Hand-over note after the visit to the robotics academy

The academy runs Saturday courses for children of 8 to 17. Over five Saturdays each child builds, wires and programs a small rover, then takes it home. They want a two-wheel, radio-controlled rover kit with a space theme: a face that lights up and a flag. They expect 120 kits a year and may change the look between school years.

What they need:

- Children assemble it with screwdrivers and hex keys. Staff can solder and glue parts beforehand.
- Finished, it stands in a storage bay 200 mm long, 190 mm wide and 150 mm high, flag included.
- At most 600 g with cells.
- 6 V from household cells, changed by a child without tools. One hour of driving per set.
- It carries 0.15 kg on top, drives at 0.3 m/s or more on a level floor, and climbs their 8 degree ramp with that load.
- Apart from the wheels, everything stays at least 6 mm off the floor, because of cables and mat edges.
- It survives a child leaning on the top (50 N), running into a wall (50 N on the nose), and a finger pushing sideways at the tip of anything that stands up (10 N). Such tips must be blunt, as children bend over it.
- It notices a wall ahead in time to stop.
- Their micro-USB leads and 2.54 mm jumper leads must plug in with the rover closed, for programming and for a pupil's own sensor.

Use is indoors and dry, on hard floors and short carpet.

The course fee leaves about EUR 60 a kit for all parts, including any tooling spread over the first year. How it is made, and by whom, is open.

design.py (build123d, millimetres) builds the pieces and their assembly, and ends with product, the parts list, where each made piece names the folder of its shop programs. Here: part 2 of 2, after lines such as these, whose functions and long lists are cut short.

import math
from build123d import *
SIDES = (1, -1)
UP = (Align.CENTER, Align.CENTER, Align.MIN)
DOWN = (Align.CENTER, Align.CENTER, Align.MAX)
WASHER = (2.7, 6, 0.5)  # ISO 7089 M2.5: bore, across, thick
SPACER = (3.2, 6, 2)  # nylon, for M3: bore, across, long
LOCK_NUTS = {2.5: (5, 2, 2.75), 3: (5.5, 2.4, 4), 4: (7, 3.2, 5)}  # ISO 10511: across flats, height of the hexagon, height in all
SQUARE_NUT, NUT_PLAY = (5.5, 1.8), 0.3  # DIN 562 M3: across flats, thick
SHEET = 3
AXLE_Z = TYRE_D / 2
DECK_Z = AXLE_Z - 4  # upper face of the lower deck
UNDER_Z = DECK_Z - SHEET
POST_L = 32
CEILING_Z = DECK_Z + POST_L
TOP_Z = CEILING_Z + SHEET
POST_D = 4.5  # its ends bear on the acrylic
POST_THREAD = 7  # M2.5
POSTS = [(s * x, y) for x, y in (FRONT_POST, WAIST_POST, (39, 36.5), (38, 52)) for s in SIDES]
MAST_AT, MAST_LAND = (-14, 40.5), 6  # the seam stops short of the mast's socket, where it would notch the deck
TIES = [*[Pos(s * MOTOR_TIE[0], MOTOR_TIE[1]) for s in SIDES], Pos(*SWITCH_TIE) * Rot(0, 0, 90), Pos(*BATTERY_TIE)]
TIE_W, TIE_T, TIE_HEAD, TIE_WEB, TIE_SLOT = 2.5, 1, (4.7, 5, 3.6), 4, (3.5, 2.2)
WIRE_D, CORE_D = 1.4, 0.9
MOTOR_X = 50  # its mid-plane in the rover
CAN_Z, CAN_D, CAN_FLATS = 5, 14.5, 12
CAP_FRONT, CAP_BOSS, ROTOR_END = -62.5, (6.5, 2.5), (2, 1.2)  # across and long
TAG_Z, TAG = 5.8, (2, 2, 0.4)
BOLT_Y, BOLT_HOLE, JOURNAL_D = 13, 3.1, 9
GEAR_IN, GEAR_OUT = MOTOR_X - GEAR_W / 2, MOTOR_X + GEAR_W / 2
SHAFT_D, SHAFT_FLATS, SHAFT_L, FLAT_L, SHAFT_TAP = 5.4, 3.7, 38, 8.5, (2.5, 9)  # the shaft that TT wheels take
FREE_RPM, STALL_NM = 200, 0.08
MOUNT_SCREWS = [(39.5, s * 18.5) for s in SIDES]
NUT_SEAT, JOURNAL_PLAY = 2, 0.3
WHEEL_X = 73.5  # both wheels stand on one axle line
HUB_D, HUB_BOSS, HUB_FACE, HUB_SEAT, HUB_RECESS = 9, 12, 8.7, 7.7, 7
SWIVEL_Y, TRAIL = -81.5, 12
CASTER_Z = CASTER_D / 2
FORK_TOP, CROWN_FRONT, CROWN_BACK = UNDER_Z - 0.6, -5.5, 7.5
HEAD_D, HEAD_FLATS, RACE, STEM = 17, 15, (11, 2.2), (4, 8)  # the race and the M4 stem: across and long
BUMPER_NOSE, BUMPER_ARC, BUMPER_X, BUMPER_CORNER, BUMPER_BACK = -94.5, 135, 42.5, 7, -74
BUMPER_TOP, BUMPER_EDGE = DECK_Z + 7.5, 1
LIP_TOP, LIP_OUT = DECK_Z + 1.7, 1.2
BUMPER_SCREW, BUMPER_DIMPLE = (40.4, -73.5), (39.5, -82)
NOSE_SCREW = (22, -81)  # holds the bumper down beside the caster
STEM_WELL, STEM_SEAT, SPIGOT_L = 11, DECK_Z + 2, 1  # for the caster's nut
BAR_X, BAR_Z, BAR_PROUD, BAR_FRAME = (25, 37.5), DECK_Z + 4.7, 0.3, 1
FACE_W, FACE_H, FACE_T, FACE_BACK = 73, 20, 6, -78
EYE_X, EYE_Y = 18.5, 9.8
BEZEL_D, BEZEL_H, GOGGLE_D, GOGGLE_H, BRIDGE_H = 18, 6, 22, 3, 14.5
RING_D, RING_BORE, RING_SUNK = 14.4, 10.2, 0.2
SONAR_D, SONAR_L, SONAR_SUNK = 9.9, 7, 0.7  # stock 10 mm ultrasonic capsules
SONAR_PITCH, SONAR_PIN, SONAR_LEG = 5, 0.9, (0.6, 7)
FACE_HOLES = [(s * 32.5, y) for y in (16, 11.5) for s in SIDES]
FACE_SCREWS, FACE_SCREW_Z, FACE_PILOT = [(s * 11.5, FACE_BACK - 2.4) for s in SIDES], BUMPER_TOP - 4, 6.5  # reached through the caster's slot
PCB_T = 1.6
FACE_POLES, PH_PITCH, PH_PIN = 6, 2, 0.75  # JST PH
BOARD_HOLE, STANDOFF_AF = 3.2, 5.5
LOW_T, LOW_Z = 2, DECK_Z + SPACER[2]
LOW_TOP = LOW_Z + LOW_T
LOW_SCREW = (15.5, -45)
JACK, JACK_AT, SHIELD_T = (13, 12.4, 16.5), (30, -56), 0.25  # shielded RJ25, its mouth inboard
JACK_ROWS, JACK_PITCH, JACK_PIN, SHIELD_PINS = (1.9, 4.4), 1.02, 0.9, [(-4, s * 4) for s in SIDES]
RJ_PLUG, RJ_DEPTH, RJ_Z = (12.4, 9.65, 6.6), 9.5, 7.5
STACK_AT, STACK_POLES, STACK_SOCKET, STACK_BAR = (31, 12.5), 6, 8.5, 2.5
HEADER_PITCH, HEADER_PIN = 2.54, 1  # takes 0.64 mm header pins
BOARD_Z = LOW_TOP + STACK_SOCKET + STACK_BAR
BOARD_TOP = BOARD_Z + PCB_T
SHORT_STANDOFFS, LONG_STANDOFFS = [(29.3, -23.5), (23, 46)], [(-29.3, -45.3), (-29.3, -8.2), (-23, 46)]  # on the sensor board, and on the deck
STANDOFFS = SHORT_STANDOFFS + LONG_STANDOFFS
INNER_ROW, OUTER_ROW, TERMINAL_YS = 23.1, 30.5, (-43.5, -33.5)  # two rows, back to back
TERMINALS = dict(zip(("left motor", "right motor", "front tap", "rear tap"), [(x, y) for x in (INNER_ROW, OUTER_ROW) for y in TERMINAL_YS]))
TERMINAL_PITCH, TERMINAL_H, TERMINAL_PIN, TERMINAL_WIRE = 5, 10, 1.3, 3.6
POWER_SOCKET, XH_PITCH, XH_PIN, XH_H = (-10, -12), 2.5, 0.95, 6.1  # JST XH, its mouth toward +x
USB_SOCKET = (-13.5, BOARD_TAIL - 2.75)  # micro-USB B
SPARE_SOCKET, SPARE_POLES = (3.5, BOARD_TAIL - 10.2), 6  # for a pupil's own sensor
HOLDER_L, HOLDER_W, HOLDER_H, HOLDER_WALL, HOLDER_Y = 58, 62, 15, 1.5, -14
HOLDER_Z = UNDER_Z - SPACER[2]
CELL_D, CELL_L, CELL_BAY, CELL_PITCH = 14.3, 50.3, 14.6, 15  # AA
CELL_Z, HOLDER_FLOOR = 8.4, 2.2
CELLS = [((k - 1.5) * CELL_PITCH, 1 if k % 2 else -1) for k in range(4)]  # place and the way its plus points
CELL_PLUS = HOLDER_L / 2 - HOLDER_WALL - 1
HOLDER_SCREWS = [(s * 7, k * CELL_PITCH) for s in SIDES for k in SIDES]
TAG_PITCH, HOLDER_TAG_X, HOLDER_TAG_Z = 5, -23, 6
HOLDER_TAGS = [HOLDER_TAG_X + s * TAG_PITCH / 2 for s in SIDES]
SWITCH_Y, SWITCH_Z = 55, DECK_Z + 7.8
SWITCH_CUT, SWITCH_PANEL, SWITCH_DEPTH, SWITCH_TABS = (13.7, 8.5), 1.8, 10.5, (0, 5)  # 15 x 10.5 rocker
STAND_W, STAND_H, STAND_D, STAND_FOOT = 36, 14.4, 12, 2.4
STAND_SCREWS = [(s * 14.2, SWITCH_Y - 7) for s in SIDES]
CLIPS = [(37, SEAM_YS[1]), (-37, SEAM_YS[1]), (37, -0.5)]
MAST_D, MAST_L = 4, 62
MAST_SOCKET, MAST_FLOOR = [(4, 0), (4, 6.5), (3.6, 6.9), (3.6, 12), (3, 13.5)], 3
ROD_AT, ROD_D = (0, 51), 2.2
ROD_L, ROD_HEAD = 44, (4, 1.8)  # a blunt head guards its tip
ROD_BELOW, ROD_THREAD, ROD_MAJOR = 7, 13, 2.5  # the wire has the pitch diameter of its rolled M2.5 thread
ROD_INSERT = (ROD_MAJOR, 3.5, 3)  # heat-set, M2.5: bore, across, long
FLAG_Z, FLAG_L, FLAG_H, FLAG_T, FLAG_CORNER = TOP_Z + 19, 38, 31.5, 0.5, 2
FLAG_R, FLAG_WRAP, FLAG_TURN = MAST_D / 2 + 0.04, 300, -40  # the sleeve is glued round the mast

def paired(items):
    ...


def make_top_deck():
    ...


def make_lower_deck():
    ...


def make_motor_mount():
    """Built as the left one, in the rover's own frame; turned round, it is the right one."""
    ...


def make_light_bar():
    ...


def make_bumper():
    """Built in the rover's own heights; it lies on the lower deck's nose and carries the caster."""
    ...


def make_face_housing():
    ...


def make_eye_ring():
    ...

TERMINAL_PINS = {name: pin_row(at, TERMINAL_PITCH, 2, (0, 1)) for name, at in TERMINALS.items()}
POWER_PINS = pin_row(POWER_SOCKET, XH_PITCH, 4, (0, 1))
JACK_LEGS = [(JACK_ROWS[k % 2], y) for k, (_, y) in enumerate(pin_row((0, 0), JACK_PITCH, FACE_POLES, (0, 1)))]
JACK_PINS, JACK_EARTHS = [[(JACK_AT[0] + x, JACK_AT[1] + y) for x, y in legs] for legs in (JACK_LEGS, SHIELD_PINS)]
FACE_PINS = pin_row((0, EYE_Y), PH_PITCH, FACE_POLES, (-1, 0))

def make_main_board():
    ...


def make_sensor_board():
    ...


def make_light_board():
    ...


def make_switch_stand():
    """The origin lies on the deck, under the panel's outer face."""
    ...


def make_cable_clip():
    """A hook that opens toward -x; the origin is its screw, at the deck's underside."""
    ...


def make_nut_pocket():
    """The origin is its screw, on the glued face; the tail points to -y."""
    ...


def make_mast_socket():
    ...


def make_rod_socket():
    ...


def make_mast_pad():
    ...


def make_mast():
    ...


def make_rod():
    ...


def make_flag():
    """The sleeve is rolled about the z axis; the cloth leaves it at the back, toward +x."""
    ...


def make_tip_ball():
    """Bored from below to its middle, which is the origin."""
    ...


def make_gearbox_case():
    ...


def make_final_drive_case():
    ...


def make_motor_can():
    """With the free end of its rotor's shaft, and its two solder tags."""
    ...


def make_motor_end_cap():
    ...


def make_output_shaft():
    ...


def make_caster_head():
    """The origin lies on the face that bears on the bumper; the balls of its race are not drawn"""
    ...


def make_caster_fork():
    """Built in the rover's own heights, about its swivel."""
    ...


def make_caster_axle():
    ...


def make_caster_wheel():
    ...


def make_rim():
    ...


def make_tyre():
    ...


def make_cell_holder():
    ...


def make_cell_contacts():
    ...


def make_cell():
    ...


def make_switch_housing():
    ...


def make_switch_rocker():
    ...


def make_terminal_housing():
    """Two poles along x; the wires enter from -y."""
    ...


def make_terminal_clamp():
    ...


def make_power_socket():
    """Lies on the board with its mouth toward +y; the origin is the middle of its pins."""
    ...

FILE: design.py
def make_power_plug():
    with BuildPart() as plug:
        with Locations((0, 7.2, XH_H / 2)):
            Box(10.84, 8, 4.3)
        with Locations((0, 7.2, XH_H - 0.6)):
            Box(6.6, 8, 1.2)
        with Locations(Location((0, 11.2, XH_H / 2), (90, 0, 0))), GridLocations(XH_PITCH, 1, 4, 1):
            Cylinder(0.8, 6, mode=Mode.SUBTRACT)
    return plug.part


def make_usb_socket():
    """Micro-USB B; it lies on the board with its mouth toward +y."""
    with BuildPart() as shell:
        with BuildSketch(Plane.XZ.offset(1.6)):
            Polygon((2.9, 0), (3.75, 0.9), (3.75, 2.45), (-3.75, 2.45), (-3.75, 0.9), (-2.9, 0), align=None)
        extrude(amount=-5)
        with BuildSketch(Plane.XZ.offset(0.2)):
            Polygon((2.7, 0.3), (3.45, 1.05), (3.45, 2.15), (-3.45, 2.15), (-3.45, 1.05), (-2.7, 0.3), align=None)
            with Locations((0, 1.6)):  # the contacts' tongue
                Rectangle(5, 0.6, mode=Mode.SUBTRACT)
        extrude(amount=-5, mode=Mode.SUBTRACT)
    return shell.part


def make_spare_socket():
    """An angled strip with its mouth toward +y; the origin is the middle of its pins."""
    with BuildPart() as body:
        with Locations((0, 5.75, 0)):
            Box(SPARE_POLES * HEADER_PITCH, 8.5, HEADER_PITCH, align=UP)
        with Locations((0, 0, HEADER_PITCH / 2)), GridLocations(HEADER_PITCH, 1, SPARE_POLES, 1):
            with Locations((0, 7, 0)):
                Box(1, 6, 1, mode=Mode.SUBTRACT)
            with Locations((0, 1, 0)):
                Box(0.6, 2, 0.3)
            with Locations((0, 0, 0.15)):
                Box(0.6, 0.3, 4.4, align=DOWN)
    return body.part


def make_stack_socket():
    with BuildPart() as strip:
        Box(2.5, STACK_POLES * HEADER_PITCH, STACK_SOCKET, align=UP)
        with GridLocations(1, HEADER_PITCH, 1, STACK_POLES):
            Box(0.25, 0.6, 3, align=DOWN)
            with Locations((0, 0, STACK_SOCKET)):
                Box(0.64, 0.64, 6.5, align=DOWN, mode=Mode.SUBTRACT)
                Cone(0.3, 0.8, 0.5, align=DOWN, mode=Mode.SUBTRACT)
    return strip.part


def make_stack_header():
    """Hangs under the main board; the origin lies on the board's underside."""
    with BuildPart() as header:
        with BuildSketch():
            with GridLocations(1, HEADER_PITCH, 1, STACK_POLES):
                RegularPolygon(HEADER_PITCH / 2, 8, major_radius=False, rotation=22.5)
            Rectangle(1, STACK_POLES * HEADER_PITCH)
        extrude(amount=-STACK_BAR)
        with Locations((0, 0, 3)), GridLocations(1, HEADER_PITCH, 1, STACK_POLES):
            Box(0.64, 0.64, 9 + STACK_BAR, align=DOWN)
    return header.part


def jack_mouth():
    """The room for the plug and its latch, seen from inboard."""
    with BuildSketch(Plane.YZ.offset(-JACK[0] / 2)) as mouth:
        with Locations((0, RJ_Z)):
            Rectangle(RJ_PLUG[1] + 0.1, RJ_PLUG[2] + 0.1)
            Rectangle(3.6, RJ_PLUG[2] - 0.5, align=(Align.CENTER, Align.MIN))
    return mouth.sketch


def make_jack_body():
    """Stands on the board with its mouth toward -x."""
    length, width, high = JACK
    with BuildPart() as body:
        with Locations((-SHIELD_T / 2, 0)):
            Box(length - SHIELD_T, width - 2 * SHIELD_T, high - SHIELD_T, align=UP)
        extrude(jack_mouth(), RJ_DEPTH, mode=Mode.SUBTRACT)
        with Locations((1.5 - length / 2, 0, RJ_Z)):  # behind the lip that the latch's shoulders catch
            Box(RJ_DEPTH - 1.5, 6.2, RJ_PLUG[2] - 0.5, align=(Align.MIN, Align.CENTER, Align.MIN), mode=Mode.SUBTRACT)
        with Locations((-length / 2, 0, RJ_Z)):
            Box(1.5, 6.2, RJ_PLUG[2] / 2 + 1.5, align=(Align.MIN, Align.CENTER, Align.MIN), mode=Mode.SUBTRACT)
        with Locations((SHIELD_PINS[0][0], 0)):  # passes the shield's foot
            Box(1, width, SHIELD_T, align=UP, mode=Mode.SUBTRACT)
        with Locations(*JACK_LEGS):
            Cylinder(0.25, 3, align=DOWN)
    return body.part


def make_jack_shield():
    """A frame of nickel-plated strip round the body, with a window in each side and two in the back."""
    length, width, high = JACK
    with BuildPart() as shield:
        Box(length, width, high, align=UP)
        with Locations((-SHIELD_T, 0)):
            Box(length, width - 2 * SHIELD_T, high - SHIELD_T, align=UP, mode=Mode.SUBTRACT)
        with Locations((0, 0, high / 2)):
            Box(length - 1.6, width, high - 1.6, mode=Mode.SUBTRACT)
            Box(length - 1.6, width - 1.6, high, mode=Mode.SUBTRACT)
        with Locations((length / 2, 0, high / 2)), GridLocations(1, width / 2 - 0.3, 1, 2):
            Box(1, width / 2 - 1.6, high - 2.4, mode=Mode.SUBTRACT)
        with Locations((SHIELD_PINS[0][0], 0)):
            Box(1, width, SHIELD_T, align=UP)
        with Locations(*SHIELD_PINS):
            Box(1, SHIELD_T, 3, align=DOWN)
    return shield.part


def make_jack_plug():
    """RJ25, drawn in its jack; the latch lies on top."""
    length, width, high = RJ_PLUG
    nose, top = RJ_DEPTH - JACK[0] / 2, RJ_Z + high / 2
    lip = 1.5 - JACK[0] / 2
    with BuildPart() as plug:
        with Locations((nose, 0, RJ_Z)):
            Box(length, width, high, align=(Align.MAX, Align.CENTER, Align.CENTER))
        for end, wide in ((lip, 6), (nose - length, 3.2)):  # the latch's shoulders, and its lever
            slope = 1.4 / (nose - 1 - lip)
            with BuildSketch(Plane.XZ):
                Polygon((nose - 1, top - 0.1), (nose - 1, top + 0.6), (end, top + 0.6 + slope * (nose - 1 - end)), (end, top - 0.1 + slope * (nose - 1 - end)), align=None)
            extrude(amount=wide / 2, both=True)
        with Locations((nose - length, 0, RJ_Z)):  # takes the six cores
            Box(12, FACE_POLES * JACK_PITCH + 0.4, CORE_D + 0.6, mode=Mode.SUBTRACT)
    return plug.part


def make_face_socket():
    length = (FACE_POLES - 1) * PH_PITCH
    with BuildPart() as body:
        Box(length + 3.9, 4.5, 6, align=UP)
        with Locations((0, 0, 1.5)):
            Box(length + 2.7, 3.3, 6, align=UP, mode=Mode.SUBTRACT)
        with Locations((0, 2, 1.5)):  # keyway
            Box(length - 0.4, 2, 6, align=UP, mode=Mode.SUBTRACT)
        with GridLocations(PH_PITCH, 1, FACE_POLES, 1):
            Cylinder(0.27, 3.4, align=DOWN)
    return body.part


def make_face_plug():
    length = (FACE_POLES - 1) * PH_PITCH
    with BuildPart() as plug:
        with Locations((0, 0, 1.5)):
            Box(length + 2.74, 3.3, 6.5, align=UP)
        with Locations((0, 1.8, 1.5)):
            Box(length - 0.7, 0.9, 6.5, align=UP)
        with Locations((0, 0, 8)), GridLocations(PH_PITCH, 1, FACE_POLES, 1):
            Cylinder(0.7, 6, mode=Mode.SUBTRACT)
    return plug.part


def make_sonar_capsule():
    """The origin lies on its front; its screen is drawn as a plain face"""
    with BuildPart() as capsule:
        Cylinder(SONAR_D / 2, SONAR_L, align=DOWN)
        chamfer(capsule.edges().sort_by(Axis.Z)[-1], 0.3)
        Hole(SONAR_D / 2 - 0.8, 0.3)
        with Locations((0, 0, -SONAR_L)), GridLocations(1, SONAR_PITCH, 1, 2):
            Cylinder(SONAR_LEG[0] / 2, SONAR_LEG[1], align=DOWN)
    return capsule.part


# ---------------------------------------------------------------- bought: standard parts

PAN_HEADS = {2.2: (4.2, 1.8), 2.5: (5, 2.1), 2.9: (5.5, 2.4)}  # across, high


def pan_screw(d, length):
    head, high = PAN_HEADS[d]
    with BuildPart() as screw:
        Cylinder(head / 2, high, align=UP)
        fillet(screw.edges().sort_by(Axis.Z)[-1], 0.55 * high)
        Cylinder(d / 2, length, align=DOWN)
        with Locations((0, 0, high)), PolarLocations(0, 2, angular_range=180):
            Box(0.5 * head, 0.13 * head, 1.2 * high, mode=Mode.SUBTRACT)
    return screw.part


def button_screw(d, length):
    """ISO 7380 M3, or an M2.5 truss head, which is as wide."""
    with BuildPart() as screw:
        with BuildSketch(Plane.XZ):
            with BuildLine():
                Polyline((1.2, 1.65), (0, 1.65), (0, -length), (d / 2, -length), (d / 2, 0), (2.85, 0), (2.85, 0.3))
                RadiusArc((2.85, 0.3), (1.2, 1.65), -3.2)
            make_face()
        revolve(axis=Axis.Z)
        with BuildSketch(Plane.XY.offset(1.65)):
            RegularPolygon(1, 6, major_radius=False)
        extrude(amount=-1.1, mode=Mode.SUBTRACT)
    return screw.part


def countersunk_screw(length):
    with BuildPart() as screw:
        Cone(1.5, 3.36, 1.86, align=DOWN)
        Cylinder(1.5, length, align=DOWN)
        with BuildSketch():
            RegularPolygon(1, 6, major_radius=False)
        extrude(amount=-1.1, mode=Mode.SUBTRACT)
    return screw.part


def hexagon(d, flats, high, turn=0):
    with BuildPart() as body:
        Cylinder(0.59 * flats, high, align=UP)
        chamfer(body.edges().filter_by(GeomType.CIRCLE), 0.08 * flats)
        with BuildSketch():
            RegularPolygon(flats / 2, 6, major_radius=False, rotation=turn)
        extrude(amount=high, mode=Mode.INTERSECT)
        Hole(d / 2)
    return body.part


def lock_nut(d):
    flats, hexagon_high, high = LOCK_NUTS[d]
    with BuildPart() as nut:
        Cylinder(0.47 * flats, high, align=UP)
        fillet(nut.edges().sort_by(Axis.Z)[-1], 0.4)
        add(hexagon(d, flats, hexagon_high))
        Hole(d / 2)
    return nut.part


def make_square_nut():
    with BuildPart() as nut:
        Box(SQUARE_NUT[0], *SQUARE_NUT, align=UP)
        Hole(1.5)
    return nut.part


def make_insert():
    with BuildPart() as insert:
        Cylinder(ROD_INSERT[1] / 2, ROD_INSERT[2], align=DOWN)
        Hole(ROD_INSERT[0] / 2)
    return insert.part


def make_post():
    with BuildPart() as post:
        Cylinder(POST_D / 2, POST_L, align=UP)
        chamfer(post.edges().filter_by(GeomType.CIRCLE), 0.1)
        with Locations((0, 0, POST_L), Location((0, 0, 0), (180, 0, 0))):
            Hole(1.25, POST_THREAD)
    return post.part


def make_cable_tie():
    """Drawn shut round its web and two leads, which run along x; z = 0 is the web's upper face."""
    room = WIRE_D + 0.2
    with BuildPart() as tie:
        with BuildSketch(Plane.YZ):
            with Locations((0, (room - SHEET) / 2)):
                RectangleRounded(TIE_WEB + 2 * TIE_T, SHEET + room + 2 * TIE_T, TIE_T)
                Rectangle(TIE_WEB, SHEET + room, mode=Mode.SUBTRACT)
        extrude(amount=TIE_W / 2, both=True)
        with Locations((0, 0, room)):
            Box(*TIE_HEAD, align=UP)
    return tie.part


def ring(bore, d, high):
    with BuildPart() as body:
        Cylinder(d / 2, high, align=UP)
        Hole(bore / 2)
    return body.part


if __name__ == "__main__":
    FLIP = Rot(180, 0, 0)
    outward = lambda s: Rot(0, 90 * s, 0)
    motors = [Pos(s * MOTOR_X, 0, AXLE_Z) for s in SIDES]
    wheels = [Pos(s * WHEEL_X, 0, AXLE_Z) * outward(s) for s in SIDES]
    face_at = Pos(0, FACE_BACK, BUMPER_TOP) * Rot(90, 0, 0)
    eyes = [face_at * Pos(s * EYE_X, EYE_Y, FACE_T + BEZEL_H) for s in SIDES]
    face_socket_at = face_at * Pos(0, EYE_Y, -PCB_T) * Rot(0, 180, 0)
    caster_at = Pos(0, SWIVEL_Y - TRAIL, CASTER_Z) * outward(1)
    holder_at = Pos(0, HOLDER_Y, HOLDER_Z) * Rot(0, 180, 0)
    switch_at = Pos(0, SWITCH_Y, SWITCH_Z) * Rot(-90, 0, 0)
    jack_at = Pos(*JACK_AT, LOW_TOP)
    power_at = Pos(*POWER_SOCKET, BOARD_TOP) * Rot(0, 0, -90)
    terminals = [Pos(x, y, BOARD_TOP) * Rot(0, 0, 90 if x == OUTER_ROW else -90) for x, y in TERMINALS.values()]
    bolts = [(s, k * BOLT_Y) for s in SIDES for k in SIDES]
    low_screws = SHORT_STANDOFFS + [LOW_SCREW]
    nut_pockets = [  # under the lower deck, on it, and on the sensor board
        *[Pos(x, y, UNDER_Z) * Rot(0, 180, 0) for x, y in paired([BUMPER_SCREW]) + STAND_SCREWS],
        *[Pos(x, y + HOLDER_Y, DECK_Z) for x, y in HOLDER_SCREWS],
        Pos(*LOW_SCREW, LOW_TOP),
    ]

    post, rim, tyre, tie, mount = make_post(), make_rim(), make_tyre(), make_cable_tie(), make_motor_mount()
    eye_ring, capsule, light_bar, clip, cell = make_eye_ring(), make_sonar_capsule(), make_light_bar(), make_cable_clip(), make_cell()
    case, final_drive, can, cap, output = make_gearbox_case(), make_final_drive_case(), make_motor_can(), make_motor_end_cap(), make_output_shaft()
    terminal_housing, terminal_clamp = make_terminal_housing(), make_terminal_clamp()
    deck_screw, m3x6, m3x12, m3x16, holder_screw = button_screw(2.5, 8), button_screw(3, 6), button_screw(3, 12), button_screw(3, 16), countersunk_screw(10)
    st_short, st_mid, hub_screw, mount_screw = pan_screw(2.2, 6.5), pan_screw(2.2, 9.5), pan_screw(2.5, 20), pan_screw(2.9, 9.5)
    nut, plain_nut, square_nut, washer, spacer = lock_nut(3), hexagon(3, 5.5, 2.4), make_square_nut(), ring(*WASHER), ring(*SPACER)
    short_standoff, long_standoff = [hexagon(3, STANDOFF_AF, BOARD_Z - foot, 30) for foot in (LOW_TOP, DECK_Z)]
    tip_ball, nut_pocket = make_tip_ball(), make_nut_pocket()

    assembly = Compound(children=[
        Pos(0, 0, UNDER_Z) * make_lower_deck(),  # Lower deck-1
        Pos(0, 0, CEILING_Z) * make_top_deck(),  # Top deck-1
        *[Pos(x, y, DECK_Z) * post for x, y in POSTS],  # Post
        *[Pos(x, y, TOP_Z) * deck_screw for x, y in POSTS],  # Top screw
        *[Pos(x, y, UNDER_Z) * FLIP * deck_screw for x, y in POSTS],  # Bottom screw
        *[Rot(0, 0, turn) * mount for turn in (0, 180)],  # Motor mount
        *[Pos(s * x, y, UNDER_Z) * FLIP * mount_screw for s in SIDES for x, y in MOUNT_SCREWS],  # Mount screw
        *[Pos(s * GEAR_OUT, y, AXLE_Z) * outward(s) * m3x16 for s, y in bolts],  # Motor bolt
        *[Pos(s * (GEAR_IN - NUT_SEAT), y, AXLE_Z) * outward(-s) * square_nut for s, y in bolts],  # Motor nut
        *[at * case for at in motors],  # Gearbox case
        *[at * final_drive for at in motors],  # Final drive case
        *[at * can for at in motors],  # Motor can
        *[at * cap for at in motors],  # Motor end cap
        *[at * output for at in motors],  # Output shaft
        *[at * rim for at in wheels],  # Rim
        *[at * tyre for at in wheels],  # Tyre
        *[at * Pos(0, 0, HUB_SEAT - WASHER[2]) * washer for at in wheels],  # Hub washer
        *[at * Pos(0, 0, HUB_SEAT) * hub_screw for at in wheels],  # Hub screw
        Pos(0, 0, 0) * make_bumper(),  # Bumper-1
        *[Pos(x, y, LIP_TOP) * m3x12 for x, y in paired([BUMPER_SCREW])],  # Bumper screw
        *[Pos(x, y, UNDER_Z) * FLIP * nut for x, y in paired([BUMPER_SCREW])],  # Bumper nut
        *[Pos(x, y, UNDER_Z) * FLIP * st_mid for x, y in paired([NOSE_SCREW])],  # Nose screw
        *[Pos(0, 0, BAR_Z) * Rot(0, turn, 0) * light_bar for turn in (0, 180)],  # Light bar
        face_at * make_face_housing(),  # Face housing-1
        *[Pos(x, y, FACE_SCREW_Z) * FLIP * st_mid for x, y in FACE_SCREWS],  # Face screw
        *[at * Pos(0, 0, -SHEET - RING_SUNK) * eye_ring for at in eyes],  # Eye ring
        *[at * Pos(0, 0, -SONAR_SUNK) * capsule for at in eyes],  # Sonar capsule
        face_at * Pos(0, 0, -PCB_T) * make_light_board(),  # Light board-1
        *[face_at * Pos(x, y, -PCB_T) * FLIP * st_short for x, y in FACE_HOLES[:2]],  # Light board screw
        face_socket_at * make_face_socket(),  # Face socket-1
        face_socket_at * make_face_plug(),  # Face plug-1
        Pos(0, SWIVEL_Y, DECK_Z) * make_caster_head(),  # Caster head-1
        Pos(0, SWIVEL_Y, 0) * make_caster_fork(),  # Caster fork-1
        caster_at * make_caster_axle(),  # Caster axle-1
        caster_at * make_caster_wheel(),  # Caster wheel-1
        Pos(0, SWIVEL_Y, STEM_SEAT) * lock_nut(4),  # Caster nut-1
        *[Pos(x, y, DECK_Z) * spacer for x, y in low_screws],  # Board spacer
        Pos(0, 0, LOW_Z) * make_sensor_board(),  # Sensor board-1
        jack_at * make_jack_body(),  # Jack body-1
        jack_at * make_jack_shield(),  # Jack shield-1
        jack_at * make_jack_plug(),  # Jack plug-1
        Pos(*STACK_AT, LOW_TOP) * make_stack_socket(),  # Stack socket-1
        *[Pos(x, y, LOW_TOP) * short_standoff for x, y in SHORT_STANDOFFS],  # Short standoff
        *[Pos(x, y, DECK_Z) * long_standoff for x, y in LONG_STANDOFFS],  # Long standoff
        *[Pos(x, y, UNDER_Z) * FLIP * m3x12 for x, y in STANDOFFS + [LOW_SCREW]],  # Standoff screw
        Pos(*LOW_SCREW, LOW_TOP) * nut,  # Board nut-1
        Pos(0, 0, BOARD_Z) * make_main_board(),  # Main board-1
        *[Pos(x, y, BOARD_TOP) * m3x6 for x, y in STANDOFFS],  # Board screw
        Pos(*STACK_AT, BOARD_Z) * make_stack_header(),  # Stack header-1
        *[at * terminal_housing for at in terminals],  # Terminal block
        *[at * Pos(s * TERMINAL_PITCH / 2, 0) * terminal_clamp for at in terminals for s in SIDES],  # Terminal clamp
        power_at * make_power_socket(),  # Power socket-1
        power_at * make_power_plug(),  # Power plug-1
        Pos(*USB_SOCKET, BOARD_TOP) * make_usb_socket(),  # USB socket-1
        Pos(*SPARE_SOCKET, BOARD_TOP) * make_spare_socket(),  # Spare socket-1
        holder_at * make_cell_holder(),  # Cell holder-1
        holder_at * make_cell_contacts(),  # Cell contacts-1
        *[holder_at * Pos(x, y, HOLDER_FLOOR) * holder_screw for x, y in HOLDER_SCREWS],  # Holder screw
        *[holder_at * Pos(x, y, -SPACER[2]) * spacer for x, y in HOLDER_SCREWS],  # Holder spacer
        *[holder_at * Pos(x, y, HOLDER_Z - DECK_Z) * FLIP * plain_nut for x, y in HOLDER_SCREWS],  # Holder nut
        *[holder_at * Pos(way * (CELL_PLUS - CELL_L), y, CELL_Z) * outward(way) * cell for y, way in CELLS],  # Cell
        Pos(0, SWITCH_Y, DECK_Z) * make_switch_stand(),  # Switch stand-1
        *[Pos(x, y, DECK_Z + STAND_FOOT) * m3x12 for x, y in STAND_SCREWS],  # Stand screw
        *[Pos(x, y, UNDER_Z) * FLIP * nut for x, y in STAND_SCREWS],  # Stand nut
        switch_at * make_switch_housing(),  # Switch housing-1
        switch_at * make_switch_rocker(),  # Switch rocker-1
        *[Pos(x, y, CEILING_Z) * Rot(0, 0, 0 if x > 0 else 180) * clip for x, y in CLIPS],  # Cable clip
        *[Pos(x, y, TOP_Z) * st_mid for x, y in CLIPS],  # Clip screw
        *[at * Pos(0, 0, DECK_Z) * tie for at in TIES],  # Cable tie
        Pos(*MAST_AT, CEILING_Z - SHEET) * make_mast_pad(),  # Mast pad-1
        Pos(*MAST_AT, TOP_Z) * make_mast_socket(),  # Mast socket-1
        Pos(*MAST_AT, TOP_Z + MAST_FLOOR) * make_mast(),  # Mast-1
        *[Pos(*at, z) * FLIP * washer for at, z in ((MAST_AT, CEILING_Z - SHEET), (ROD_AT, CEILING_Z))],  # Deck washer
        Pos(*MAST_AT, CEILING_Z - SHEET - WASHER[2]) * FLIP * pan_screw(2.5, 16),  # Mast screw-1
        Pos(*MAST_AT, FLAG_Z) * Rot(0, 0, FLAG_TURN) * make_flag(),  # Flag-1
        Pos(*ROD_AT, TOP_Z) * make_rod_socket(),  # Rod socket-1
        Pos(*ROD_AT, TOP_Z) * FLIP * make_insert(),  # Rod insert-1
        Pos(*ROD_AT, TOP_Z - ROD_BELOW) * make_rod(),  # Rod-1
        Pos(*ROD_AT, CEILING_Z - WASHER[2]) * FLIP * lock_nut(2.5),  # Rod nut-1
        *[Pos(*at, z) * tip_ball for at, z in ((MAST_AT, TOP_Z + MAST_FLOOR + MAST_L), (ROD_AT, TOP_Z - ROD_BELOW + ROD_L))],  # Tip ball
        *[at * nut_pocket for at in nut_pockets],  # Nut pocket
    ])

    # ------------------------------------------------------------ product

    made = lambda name, material, finish, **more: {name: {"folder": name.lower().replace(" ", "_"), "material": material, "finish": finish, **more}}
    thread = lambda male, d, pitch, start, end: {"male": male, "d": d, "pitch": pitch, "from": [0, 0, start], "to": [0, 0, end]}
    copies = lambda name, count, first=1: [f"{name}-{k}" for k in range(first, first + count)]
    GEARMOTOR = "yellow hobby gear motor 1:48, 3-6 V, 200 rpm, steel shaft 5.4 x 3.7 on both sides, tapped M2.5, solder tags"  # 1 A stalled; its rotor and gears are not drawn
    WHEEL = "TT motor wheel 70 x 23, six spokes, rubber tyre, push-on hub for a 5.4 x 3.7 shaft"
    CASTER = "swivel castor, grey wheel 27 x 13, black steel fork, ball race, stem M4 x 8, 10 kg"
    TERMINAL = "KF301-2P blue screw terminal, 5.0 mm pitch, 300 V, 10 A"
    RJ_JACK = "RJ25 6P6C modular jack, shielded, side entry, through-hole, 1.5 A"
    HOLDER = "battery holder 4 x AA, 62 x 58 x 15, solder tags, 6 V"
    SWITCH = "rectangular rocker switch 15 x 10.5, cut-out 13.5 x 8.5, 1-pole, 3 A"
    unit = lambda name, material, finish, grams, **more: {"bought": name, "material": material, "finish": finish, "grams": grams, **more}
    standoff = lambda length, grams: unit(f"hexagon standoff M3 x {length:g}, female-female, threaded through, 5.5 across flats, brass, black nickel", "brass", "blackened steel", grams, threads=[thread(False, 3, 0.5, 0, length)])
    gearmotor = {
        "Gearbox case": unit(GEARMOTOR, "ABS", "#f0c419 plastic", 8),
        "Final drive case": unit(GEARMOTOR, "ABS", "black plastic", 4),
        "Motor can": unit(GEARMOTOR, "steel", "zinc steel", 15),
        "Motor end cap": unit(GEARMOTOR, "PA66", "black plastic", 1),
        "Output shaft": unit(GEARMOTOR, "steel", "zinc steel", 5.5, threads=[
            {**thread(False, SHAFT_TAP[0], 0.45, 0, 0), "from": [s * SHAFT_L / 2, 0, 0], "to": [s * (SHAFT_L / 2 - SHAFT_TAP[1]), 0, 0]} for s in SIDES]),
    }
    caster = {
        "Caster head": unit(CASTER, "steel", "zinc steel", 4.5, threads=[thread(True, STEM[0], 0.7, 0, STEM[1])]),
        "Caster fork": unit(CASTER, "steel", "blackened steel", 10),
        "Caster axle": unit(CASTER, "steel", "nickel", 1.1),
        "Caster wheel": unit(CASTER, "PP", "#6b6868 plastic", 4.2),
    }
    standard = {  # the screws in the posts' feet, in the mast and in the wheels' shafts take plastic-safe thread locker, and all screws on acrylic 0.1 N m
        "ISO7380 M3x6": ["Board screw"], "ISO7380 M3x16": ["Motor bolt"], "ISO10642 M3x10": ["Holder screw"], "ISO7045 M2.5x16": ["Mast screw"], "ISO7045 M2.5x20": ["Hub screw"],
        "TAPPING 2.2x6.5": ["Light board screw"], "TAPPING 2.2x9.5": ["Clip screw", "Face screw", "Nose screw"], "TAPPING 2.9x9.5": ["Mount screw"],
        "ISO10511 M4": ["Caster nut"], "ISO10511 M3": ["Bumper nut", "Board nut", "Stand nut"], "ISO10511 M2.5": ["Rod nut"], "ISO4032 M3": ["Holder nut"],
        "ISO7089 M2.5": ["Hub washer", "Deck washer"], "INSERT M2.5x3": ["Rod insert"],
    }
    pieces = {
        **made("Lower deck", "acrylic", "black plastic"),
        **made("Top deck", "acrylic", "black plastic"),
        **made("Mast pad", "acrylic", "black plastic"),
        **made("Eye ring", "acrylic", "#f2f6ff plastic"),
        **made("Light bar", "acrylic", "#f2f6ff plastic"),
        **made("Flag", "PET", "white plastic", flexible=True),
        **made("Bumper", "PA12", "black plastic"),
        **made("Motor mount", "PA12", "black plastic"),
        **made("Face housing", "PETG", "black plastic"),
        **made("Switch stand", "PETG", "black plastic"),
        **made("Cable clip", "PETG", "black plastic"),
        **made("Nut pocket", "PETG", "black plastic"),
        **made("Mast socket", "PA12", "black plastic"),
        **made("Rod socket", "PA12", "black plastic"),
        **made("Mast", "free-cutting steel 11SMnPb30", "nickel"),
        **made("Rod", "stainless spring steel 301", "stainless steel", threads=[thread(True, ROD_MAJOR, 0.45, 0, ROD_THREAD)]),
        **made("Main board", "FR4", "black"),
        **made("Sensor board", "FR4", "black"),
        **made("Light board", "FR4", "black"),
        **gearmotor,
        **caster,
        "Rim": unit(WHEEL, "ABS", "black plastic", 9),
        "Tyre": unit(WHEEL, "rubber NR", "black rubber", 24),
        **{name: {"bought": size} for size, names in standard.items() for name in names},
        **{name: {"bought": "ISO7380 M3x12", "finish": "zinc steel"} for name in ("Bumper screw", "Standoff screw", "Stand screw")},
        **{name: unit("truss head screw M2.5 x 8, hexagon socket, head 5.7", "steel", "zinc steel", 0.45, threads=[thread(True, 2.5, 0.45, 0, -8)]) for name in ("Top screw", "Bottom screw")},
        "Cell": {"bought": "CELL AA", "grams": 23},
        "Cable tie": unit("cable tie 2.5 x 100, nylon, 80 N", "PA66", "black plastic", 0.15, flexible=True),
        "Tip ball": unit("soft sponge rubber ball 25 mm, with a 4 mm hole to its middle", "rubber NR", "black rubber", 2, flexible=True),
        "Post": unit("round standoff M2.5 x 32, female-female, 4.5 across, nickel-plated brass", "brass", "nickel", 3.7, threads=[thread(False, 2.5, 0.45, 0, POST_THREAD), thread(False, 2.5, 0.45, POST_L, POST_L - POST_THREAD)]),
        "Motor nut": unit("square nut DIN 562 M3", "steel", "zinc steel", 0.3, threads=[thread(False, 3, 0.5, 0, SQUARE_NUT[1])]),
        "Short standoff": standoff(BOARD_Z - LOW_TOP, 1.9),
        "Long standoff": standoff(BOARD_Z - DECK_Z, 2.6),
        **{name: unit("round spacer M3 x 2, bore 3.2, outside 6, nylon", "PA6", "black plastic", 0.05) for name in ("Board spacer", "Holder spacer")},
        "Terminal block": unit(TERMINAL, "PA66", "#1670c8 plastic", 0.5),
        "Terminal clamp": unit(TERMINAL, "brass", "tin", 0.6),
        "Power socket": unit("JST XH header S4B-XH-A, 4 poles, 3 A", "PA6", "black plastic", 0.6),
        "Power plug": unit("JST XH plug XHP-4 with crimp contacts, 3 A", "PA6", "black plastic", 0.4),
        "USB socket": unit("micro-USB B receptacle, Molex 105017-0001", "stainless steel 304", "tin", 0.3),  # its legs are not drawn
        "Spare socket": unit("angled female header 1 x 6, 2.54 mm pitch", "PA66", "black plastic", 0.5),
        "Stack socket": unit("upright female header 1 x 6, 2.54 mm pitch, 8.5 high, 3 A", "PBT-GF30", "black plastic", 0.3),
        "Stack header": unit("upright male header 1 x 6, 2.54 mm pitch, bar 2.5 thick, 3 A", "PBT-GF30", "black plastic", 0.4),
        "Jack body": unit(RJ_JACK, "PBT-GF30", "black plastic", 1.8),
        "Jack shield": unit(RJ_JACK, "brass", "nickel", 0.5),
        "Jack plug": unit("RJ25 6P6C modular plug, crimped, 1.5 A", "PC", "clear", 0.8),
        "Face socket": unit("JST PH header B6B-PH-K, 6 poles, 2 A", "PA6", "white plastic", 0.4),
        "Face plug": unit("JST PH plug PHR-6 with crimp contacts, 2 A", "PA6", "white plastic", 0.3),
        "Sonar capsule": unit("ultrasonic transducer 10 mm, 40 kHz, 20 V, sends or receives", "ABS", "#39456e plastic", 0.6),
        "Cell holder": unit(HOLDER, "PP", "black plastic", 12),  # its strips, which join the cells in series, are not drawn
        "Cell contacts": unit(HOLDER, "spring steel", "nickel", 2, flexible=True),
        "Switch housing": unit(SWITCH, "PA66", "black plastic", 1.4),
        "Switch rocker": unit(SWITCH, "PA66", "black plastic", 0.5),
    }

    bodies = {
        "chassis": ["Lower deck-1"],
        "caster fork": ["Caster fork-1", "Caster axle-1"],
        "caster wheel": ["Caster wheel-1"],
        "rocker": ["Switch rocker-1"],
    }
    hinge = lambda name, at, axis, on="chassis", **more: {"name": name, "type": "hinge", "on": on, "moves": name, "at": at, "axis": axis, **more}
    joints = [
        {**hinge("caster fork", [0, SWIVEL_Y, FORK_TOP + RACE[1] / 2], [0, 0, 1]), "name": "swivel"},
        hinge("caster wheel", [0, SWIVEL_Y - TRAIL, CASTER_Z], [1, 0, 0], on="caster fork"),
        hinge("rocker", [0, SWITCH_Y + 0.75, SWITCH_Z], [0, 0, 1], range=[0, 22], holds_by=["Switch rocker-1", "Switch housing-1"]),
    ]
    drives = []
    for k, (side, s) in enumerate(zip(("left", "right"), SIDES), 1):
        bodies[f"{side} wheel"] = [f"{part}-{k}" for part in ("Output shaft", "Rim", "Tyre", "Hub washer", "Hub screw")]
        joints.append(hinge(f"{side} wheel", [s * MOTOR_X, 0, AXLE_Z], [1, 0, 0]))
        drives.append({"joint": f"{side} wheel", "by": [f"Final drive case-{k}", f"Output shaft-{k}"], "rated": STALL_NM / 4, "peak": STALL_NM, "speed": FREE_RPM * 6})

    # Supply: four AA cells, 6 V, 0.8 A when driving and 2.5 A at most, through the power plug, a resettable fuse, the switch and a polarity guard; the switch cuts off the cells.
    # Motor rail, 6 V: for each motor a bridge of four 4 A MOSFETs feeds two 24 AWG leads from a screw terminal; its gates are interlocked, with dead time, and it brakes by shorting.
    # A stalled motor takes 1 A on fresh cells; a resettable fuse of its own holds 0.5 A and trips at 1 A, which is to be tested. There are no encoders. The two outer terminals are spare taps of this rail.
    # Lamp rail, 6 V, 0.14 A: a MOSFET switches the light board's 18 LEDs, through the stack header, the sensor board's jack and two cores of the face's lead.
    # Range finder, 3.3 V from a regulator of its own, 5 mA: the sensor board drives the right eye's capsule and hears the left one's, by two more cores each.
    # Logic rail, 3.3 V, 0.35 A: a regulator feeds the ESP32-C3 and the spare socket from the cells or from USB; a step-up stage holds its input at 4.5 V while the cells sag, down to 2 V.
    # The radio takes the remote's commands once the controller is programmed by USB, at the tail.
    def wire(colour, *corners, d=WIRE_D):
        """A lead from the first corner to the last; it rounds those between, and touches each leg at its middle."""
        legs = [(Vector(a), Vector(b)) for a, b in zip(corners, corners[1:])]
        points = [legs[0][0], *[(a + b) / 2 for a, b in legs[1:-1]], legs[-1][1]]
        return {"d": d, "finish": f"{colour} plastic", "through": [["chassis", list(p), list((b - a).normalized())] for p, (a, b) in zip(points, legs)]}

    tied = lambda at, lane: [tuple((at * Pos(along, lane * 0.75, DECK_Z + 0.75)).position) for along in (5, -5)]  # the leg under a tie, in one of its two lanes
    RED, ORANGE, BLACK = "#b3202a", "#e8792b", "black"
    clamp_z, plug_z = BOARD_TOP + TERMINAL_WIRE, BOARD_TOP + XH_H / 2
    motor_tie, _, switch_tie, battery_tie = TIES

    upper_tag, lower_tag = [(MOTOR_X - TAG[0] / 2, CAP_FRONT - TAG[1] / 2, AXLE_Z + CAN_Z + s * TAG_Z) for s in SIDES]
    upper = [upper_tag, (39.5, -64.5, 45.5), (34, -65, 39), (28, -65.5, 33.5), *tied(motor_tie, 1), (8.5, -68, 36.5), (10, -68, 50.5)]
    lower = [lower_tag, (47, -65, 35.5), (45, -66.5, 43.5), (37.5, -67, 44.5), (32.5, -67.5, 38), (28, -68, 33.5), *tied(motor_tie, -1), (9, -70, 36.5), (11.5, -71, 51)]
    cables = []
    for s, terminal, colour, way, pole, over in (
        (1, "left motor", RED, upper, 1, [(8.5, -57, 53), (12.5, -43.5, 51)]), (1, "left motor", ORANGE, lower, 0, [(11.5, -59, 53.5), (14.5, -48.5, 51.5)]),
        (-1, "right motor", RED, upper, 0, [(-10, -57, 54), (0, -39, 54)]), (-1, "right motor", ORANGE, lower, 1, [(-12.5, -58, 54), (-3, -35, 54)]),
    ):
        pin_x, pin_y = TERMINAL_PINS[terminal][pole]
        cables.append(wire(colour, *[(s * x, y, z) for x, y, z in way], *over, (pin_x - 6, pin_y, clamp_z), (pin_x, pin_y, clamp_z)))
    face_z, jack_z = BUMPER_TOP + EYE_Y, LOW_TOP + RJ_Z
    for (x, _), (_, y) in zip(FACE_PINS, JACK_PINS):  # the face's lead: six 28 AWG cores, pin to pin
        cables.append(wire(BLACK, (x, FACE_BACK + 7, face_z), (x, y, face_z), (13, y, jack_z), (JACK_AT[0] - 6, y, jack_z), d=CORE_D))
    switched, fused, ground, plus = [[(x + out, y, plug_z) for out in (8.5, 16)] for x, y in POWER_PINS]
    clipped = lambda inboard, below: [(CLIPS[0][0] - inboard, y, CEILING_Z - below) for y in (-5, 11)]
    tags = [[(x, HOLDER_Y + HOLDER_W / 2 + out, HOLDER_Z - HOLDER_TAG_Z) for out in (7, 2)] for x in HOLDER_TAGS]
    tabs = [[(x, SWITCH_Y - SWITCH_DEPTH - out, SWITCH_Z) for out in (9, 6)] for x in SWITCH_TABS]
    cables += [  # all four pass the clips, loop out beside the main board and run back beneath it; none moves when the cells are changed
        wire(RED, *plus, (18, -9, 56), (28, -11, 58), *clipped(4.3, 2.7), (37, 19, 61), (44.5, 22, 58), (45.5, 23, 48.5), (37.5, 24.5, 42), (20, 26.5, 42), (2, 29, 42.5), (-2.5, 31, 34),
             *tied(battery_tie, 1), (-22, 31.5, 36), (-28.5, 31, 33), (-30, 30.5, 24), *tags[1]),
        wire(BLACK, *ground, (17.5, -12, 54), (27, -13, 55.5), *clipped(6.7, 5), (35, 18, 58), (38, 22, 53.5), (36.5, 23.5, 45.5), (29, 24.5, 43.5), (18, 24.5, 43), (2, 27, 42.5), (-2.5, 29, 34),
             *tied(battery_tie, -1), (-22.5, 29, 35.5), (-29, 28.5, 31.5), (-28.5, 27.5, 23.5), *tags[0]),
        wire(ORANGE, *fused, (18.5, -13.5, 57), (29.5, -13.5, 57.5), *clipped(4.3, 5), (37, 19, 59), (42.5, 22.5, 56), (43, 23, 49), (36.5, 23, 43.5), (22, 22, 40), (11.5, 12.5, 39), (5, 14, 34.5),
             *tied(switch_tie, -1)[::-1], (5, 32.5, 37), *tabs[1]),
        wire(RED, *switched, (16.5, -14.5, 59.5), (27.5, -15, 61), *clipped(6.7, 2.7), (33, 21, 61.5), (41, 25.5, 58.5), (42, 26, 47), (34, 26, 39), (22.5, 24, 38), (10, 10, 37), (3, 11.5, 34.5),
             *tied(switch_tie, 1)[::-1], (0, 32.5, 37), *tabs[0]),
    ]

    put = lambda names, way=None, travel=30: {"put": [names] if isinstance(names, str) else names, **({"from": way, "travel": travel} if way else {})}
    ABOVE, BELOW, AHEAD, BEHIND = [0, 0, 1], [0, 0, -1], [0, -1, 0], [0, 1, 0]
    order = [put("Lower deck-1"), put(copies("Nut pocket", 4), BELOW, 10), put(copies("Nut pocket", 4, 5), ABOVE, 10)]
    for k, s in enumerate(SIDES, 1):
        order += [
            put(f"Motor mount-{k}", ABOVE), put(copies("Mount screw", 2, 2 * k - 1), BELOW, 14), put(copies("Motor nut", 2, 2 * k - 1), ABOVE, 12),
            put([f"{name}-{k}" for name in gearmotor], [s, 0, 0], 35), put(copies("Motor bolt", 2, 2 * k - 1), [s, 0, 0], 22),
        ]
    order += [
        {"group": "bumper", "steps": [put("Bumper-1"), put(copies("Light bar", 2), AHEAD, 20)]},
        put("@bumper", ABOVE, 20), put(copies("Bumper screw", 2), ABOVE, 20), put(copies("Bumper nut", 2), BELOW, 12), put(copies("Nose screw", 2), BELOW, 14),
        put([f"{name}-1" for name in caster], BELOW, 20), put("Caster nut-1", ABOVE, 12),
        {"group": "face", "steps": [
            put("Face housing-1"), put(copies("Eye ring", 2), AHEAD, 10),
            {"group": "light board", "steps": [put("Light board-1"), put("Face socket-1", BEHIND, 10), put(copies("Sonar capsule", 2), AHEAD, 10)]},
            put("@light board", BEHIND, 18), put(copies("Light board screw", 2), BEHIND, 12)]},
        put("@face", ABOVE, 25), put(copies("Face screw", 2), BELOW, 22),
        put("Switch stand-1", ABOVE), put(copies("Stand screw", 2), ABOVE), put(copies("Stand nut", 2), BELOW, 12),
        put(["Switch housing-1", "Switch rocker-1"], BEHIND, 25), {"put": copies("Cable tie", 4), "in_place": "tied"},
        {"group": "sensor board", "steps": [put("Sensor board-1"), put("Nut pocket-9", ABOVE, 10), put(["Jack body-1", "Jack shield-1"], ABOVE, 10), put("Stack socket-1", ABOVE, 10)]},
        put(copies("Board spacer", 3), ABOVE), put("@sensor board", ABOVE), put([*copies("Short standoff", 2), *copies("Long standoff", 3)], ABOVE),
        put(copies("Standoff screw", 6), BELOW, 16), put("Board nut-1", ABOVE, 15),
        {"group": "battery holder", "steps": [put(["Cell holder-1", "Cell contacts-1"]), put(copies("Holder screw", 4), BELOW, 25), put(copies("Holder spacer", 4), ABOVE, 12)]},
        put("@battery holder", BELOW, 20), put(copies("Holder nut", 4), ABOVE, 15),
        {"group": "main board", "steps": [
            put("Main board-1"), put("USB socket-1", ABOVE, 10), *[put([f"Terminal block-{k}", *copies("Terminal clamp", 2, 2 * k - 1)], ABOVE, 15) for k in (1, 2, 3, 4)],
            put(["Power socket-1", "Spare socket-1"], ABOVE, 10), put("Stack header-1", BELOW, 10)]},
        put("@main board", ABOVE), put(copies("Board screw", 5), ABOVE, 18),
        {"put": ["Power plug-1"], "path": [[6.3, 0, 0], [0, 0, 12]]}, {"put": ["Jack plug-1"], "path": [[-11, 0, 0], [0, 0, 25]]}, {"put": ["Face plug-1"], "path": [[0, 5, 0], [0, 0, 15]]},
        put(copies("Post", 8), ABOVE, 35), put(copies("Bottom screw", 8), BELOW, 12),
    ]
    for k, s in enumerate(SIDES, 1):
        order += [put([f"Rim-{k}", f"Tyre-{k}"], [s, 0, 0], 15), put(f"Hub washer-{k}", [s, 0, 0], 8), put(f"Hub screw-{k}", [s, 0, 0])]
    order += [
        {"group": "top", "steps": [
            put("Top deck-1"), put("Mast pad-1", BELOW, 10), put(copies("Cable clip", 3), BELOW, 10), put(copies("Clip screw", 3), ABOVE, 15),
            {"group": "rod socket", "steps": [put("Rod socket-1"), put("Rod insert-1", BELOW, 6)]},
            put("Mast socket-1", ABOVE, 10), put("@rod socket", ABOVE, 10), put(["Mast-1", "Rod-1"], ABOVE, 25), put(copies("Deck washer", 2), BELOW, 10),
            put(["Mast screw-1", "Rod nut-1"], BELOW, 20), put("Flag-1", ABOVE, 50), put(copies("Tip ball", 2), ABOVE, 20)]},
        put("@top", ABOVE, 25), put(copies("Top screw", 8), ABOVE, 12), put(copies("Cell", 4), BELOW, 25),
    ]

    joins = [
        *[[f"Rim-{k}", f"Output shaft-{k}", "press"] for k in (1, 2)],
        *[[name, "Lower deck-1", "tie"] for name in copies("Cable tie", 4)],
        *[[f"Eye ring-{k}", "Face housing-1", "glue"] for k in (1, 2)],
        *[[f"Light bar-{k}", "Bumper-1", "glue"] for k in (1, 2)],
        *[[f"Cell-{k}", "Cell holder-1", "snap"] for k in (1, 2, 3, 4)],
        *[[name, "Main board-1", "solder"] for name in (*copies("Terminal clamp", 8), "Power socket-1", "USB socket-1", "Spare socket-1", "Stack header-1")],
        *[[name, "Sensor board-1", "solder"] for name in ("Jack body-1", "Jack shield-1", "Stack socket-1")],
        *[[name, "Light board-1", "solder"] for name in ("Face socket-1", *copies("Sonar capsule", 2))],
        ["Power plug-1", "Power socket-1", "press"], ["Face plug-1", "Face socket-1", "press"],  # keyed, held by their contacts and friction locks, and pulled by hand
        ["Rod insert-1", "Rod socket-1", "press"],  # set in hot
        ["Jack plug-1", "Jack body-1", "snap"], ["Switch housing-1", "Switch stand-1", "snap"], ["Flag-1", "Mast-1", "glue"], ["Mast pad-1", "Top deck-1", "glue"],
        ["Tip ball-1", "Mast-1", "glue"], ["Tip ball-2", "Rod-1", "glue"],
        *[[name, "Lower deck-1", "glue"] for name in copies("Nut pocket", 8)], ["Nut pocket-9", "Sensor board-1", "glue"],
    ]

    product = {
        "name": "Mars Mission two-wheel educational rover",
        "yearly": 120,
        "pieces": pieces,
        "bodies": bodies,
        "joins": joins,
        "joints": joints,
        "drives": drives,
        "rolls": {"along": AHEAD, "wheels": [["left wheel", "Tyre-1"], ["right wheel", "Tyre-2"], ["caster wheel", "Caster wheel-1"]]},
        "tools": [{"on": "Top deck-1", "at": [0, -15, TOP_Z], "payload_kg": 0.15}],
        "carries": [{"on": ["Top deck-1"], "newtons": 1.5}],
        "cables": cables,
        "order": order,
        "show": [
            {"light": True, "seconds": 0.6},
            {"move": {"roll": -100}, "seconds": 1.2},
            {"move": {"roll": -75, "swivel": 180}, "seconds": 0.7},
            {"move": {"roll": 180}, "seconds": 1.8},
            {"move": {"roll": 155, "swivel": 360}, "seconds": 0.7},
            {"move": {"roll": 0}, "seconds": 1.3},
        ],
        "spec": {
            "grams": 520, "volts": 6,
            "loads": [  # a hand on the deck, a knock on the bumper, and a finger on the mast and on the rod
                {"on": "Top deck-1", "newtons": 50, "way": BELOW, "at": [0, -15, TOP_Z]},
                {"on": "Bumper-1", "newtons": 50, "way": BEHIND, "at": [0, BUMPER_NOSE, BAR_Z]},
                {"on": "Mast-1", "newtons": 10, "way": BEHIND, "at": [*MAST_AT, TOP_Z + MAST_FLOOR + MAST_L]},
                {"on": "Rod-1", "newtons": 10, "way": BEHIND, "at": [*ROD_AT, TOP_Z - ROD_BELOW + ROD_L]},
            ],
        },
    }
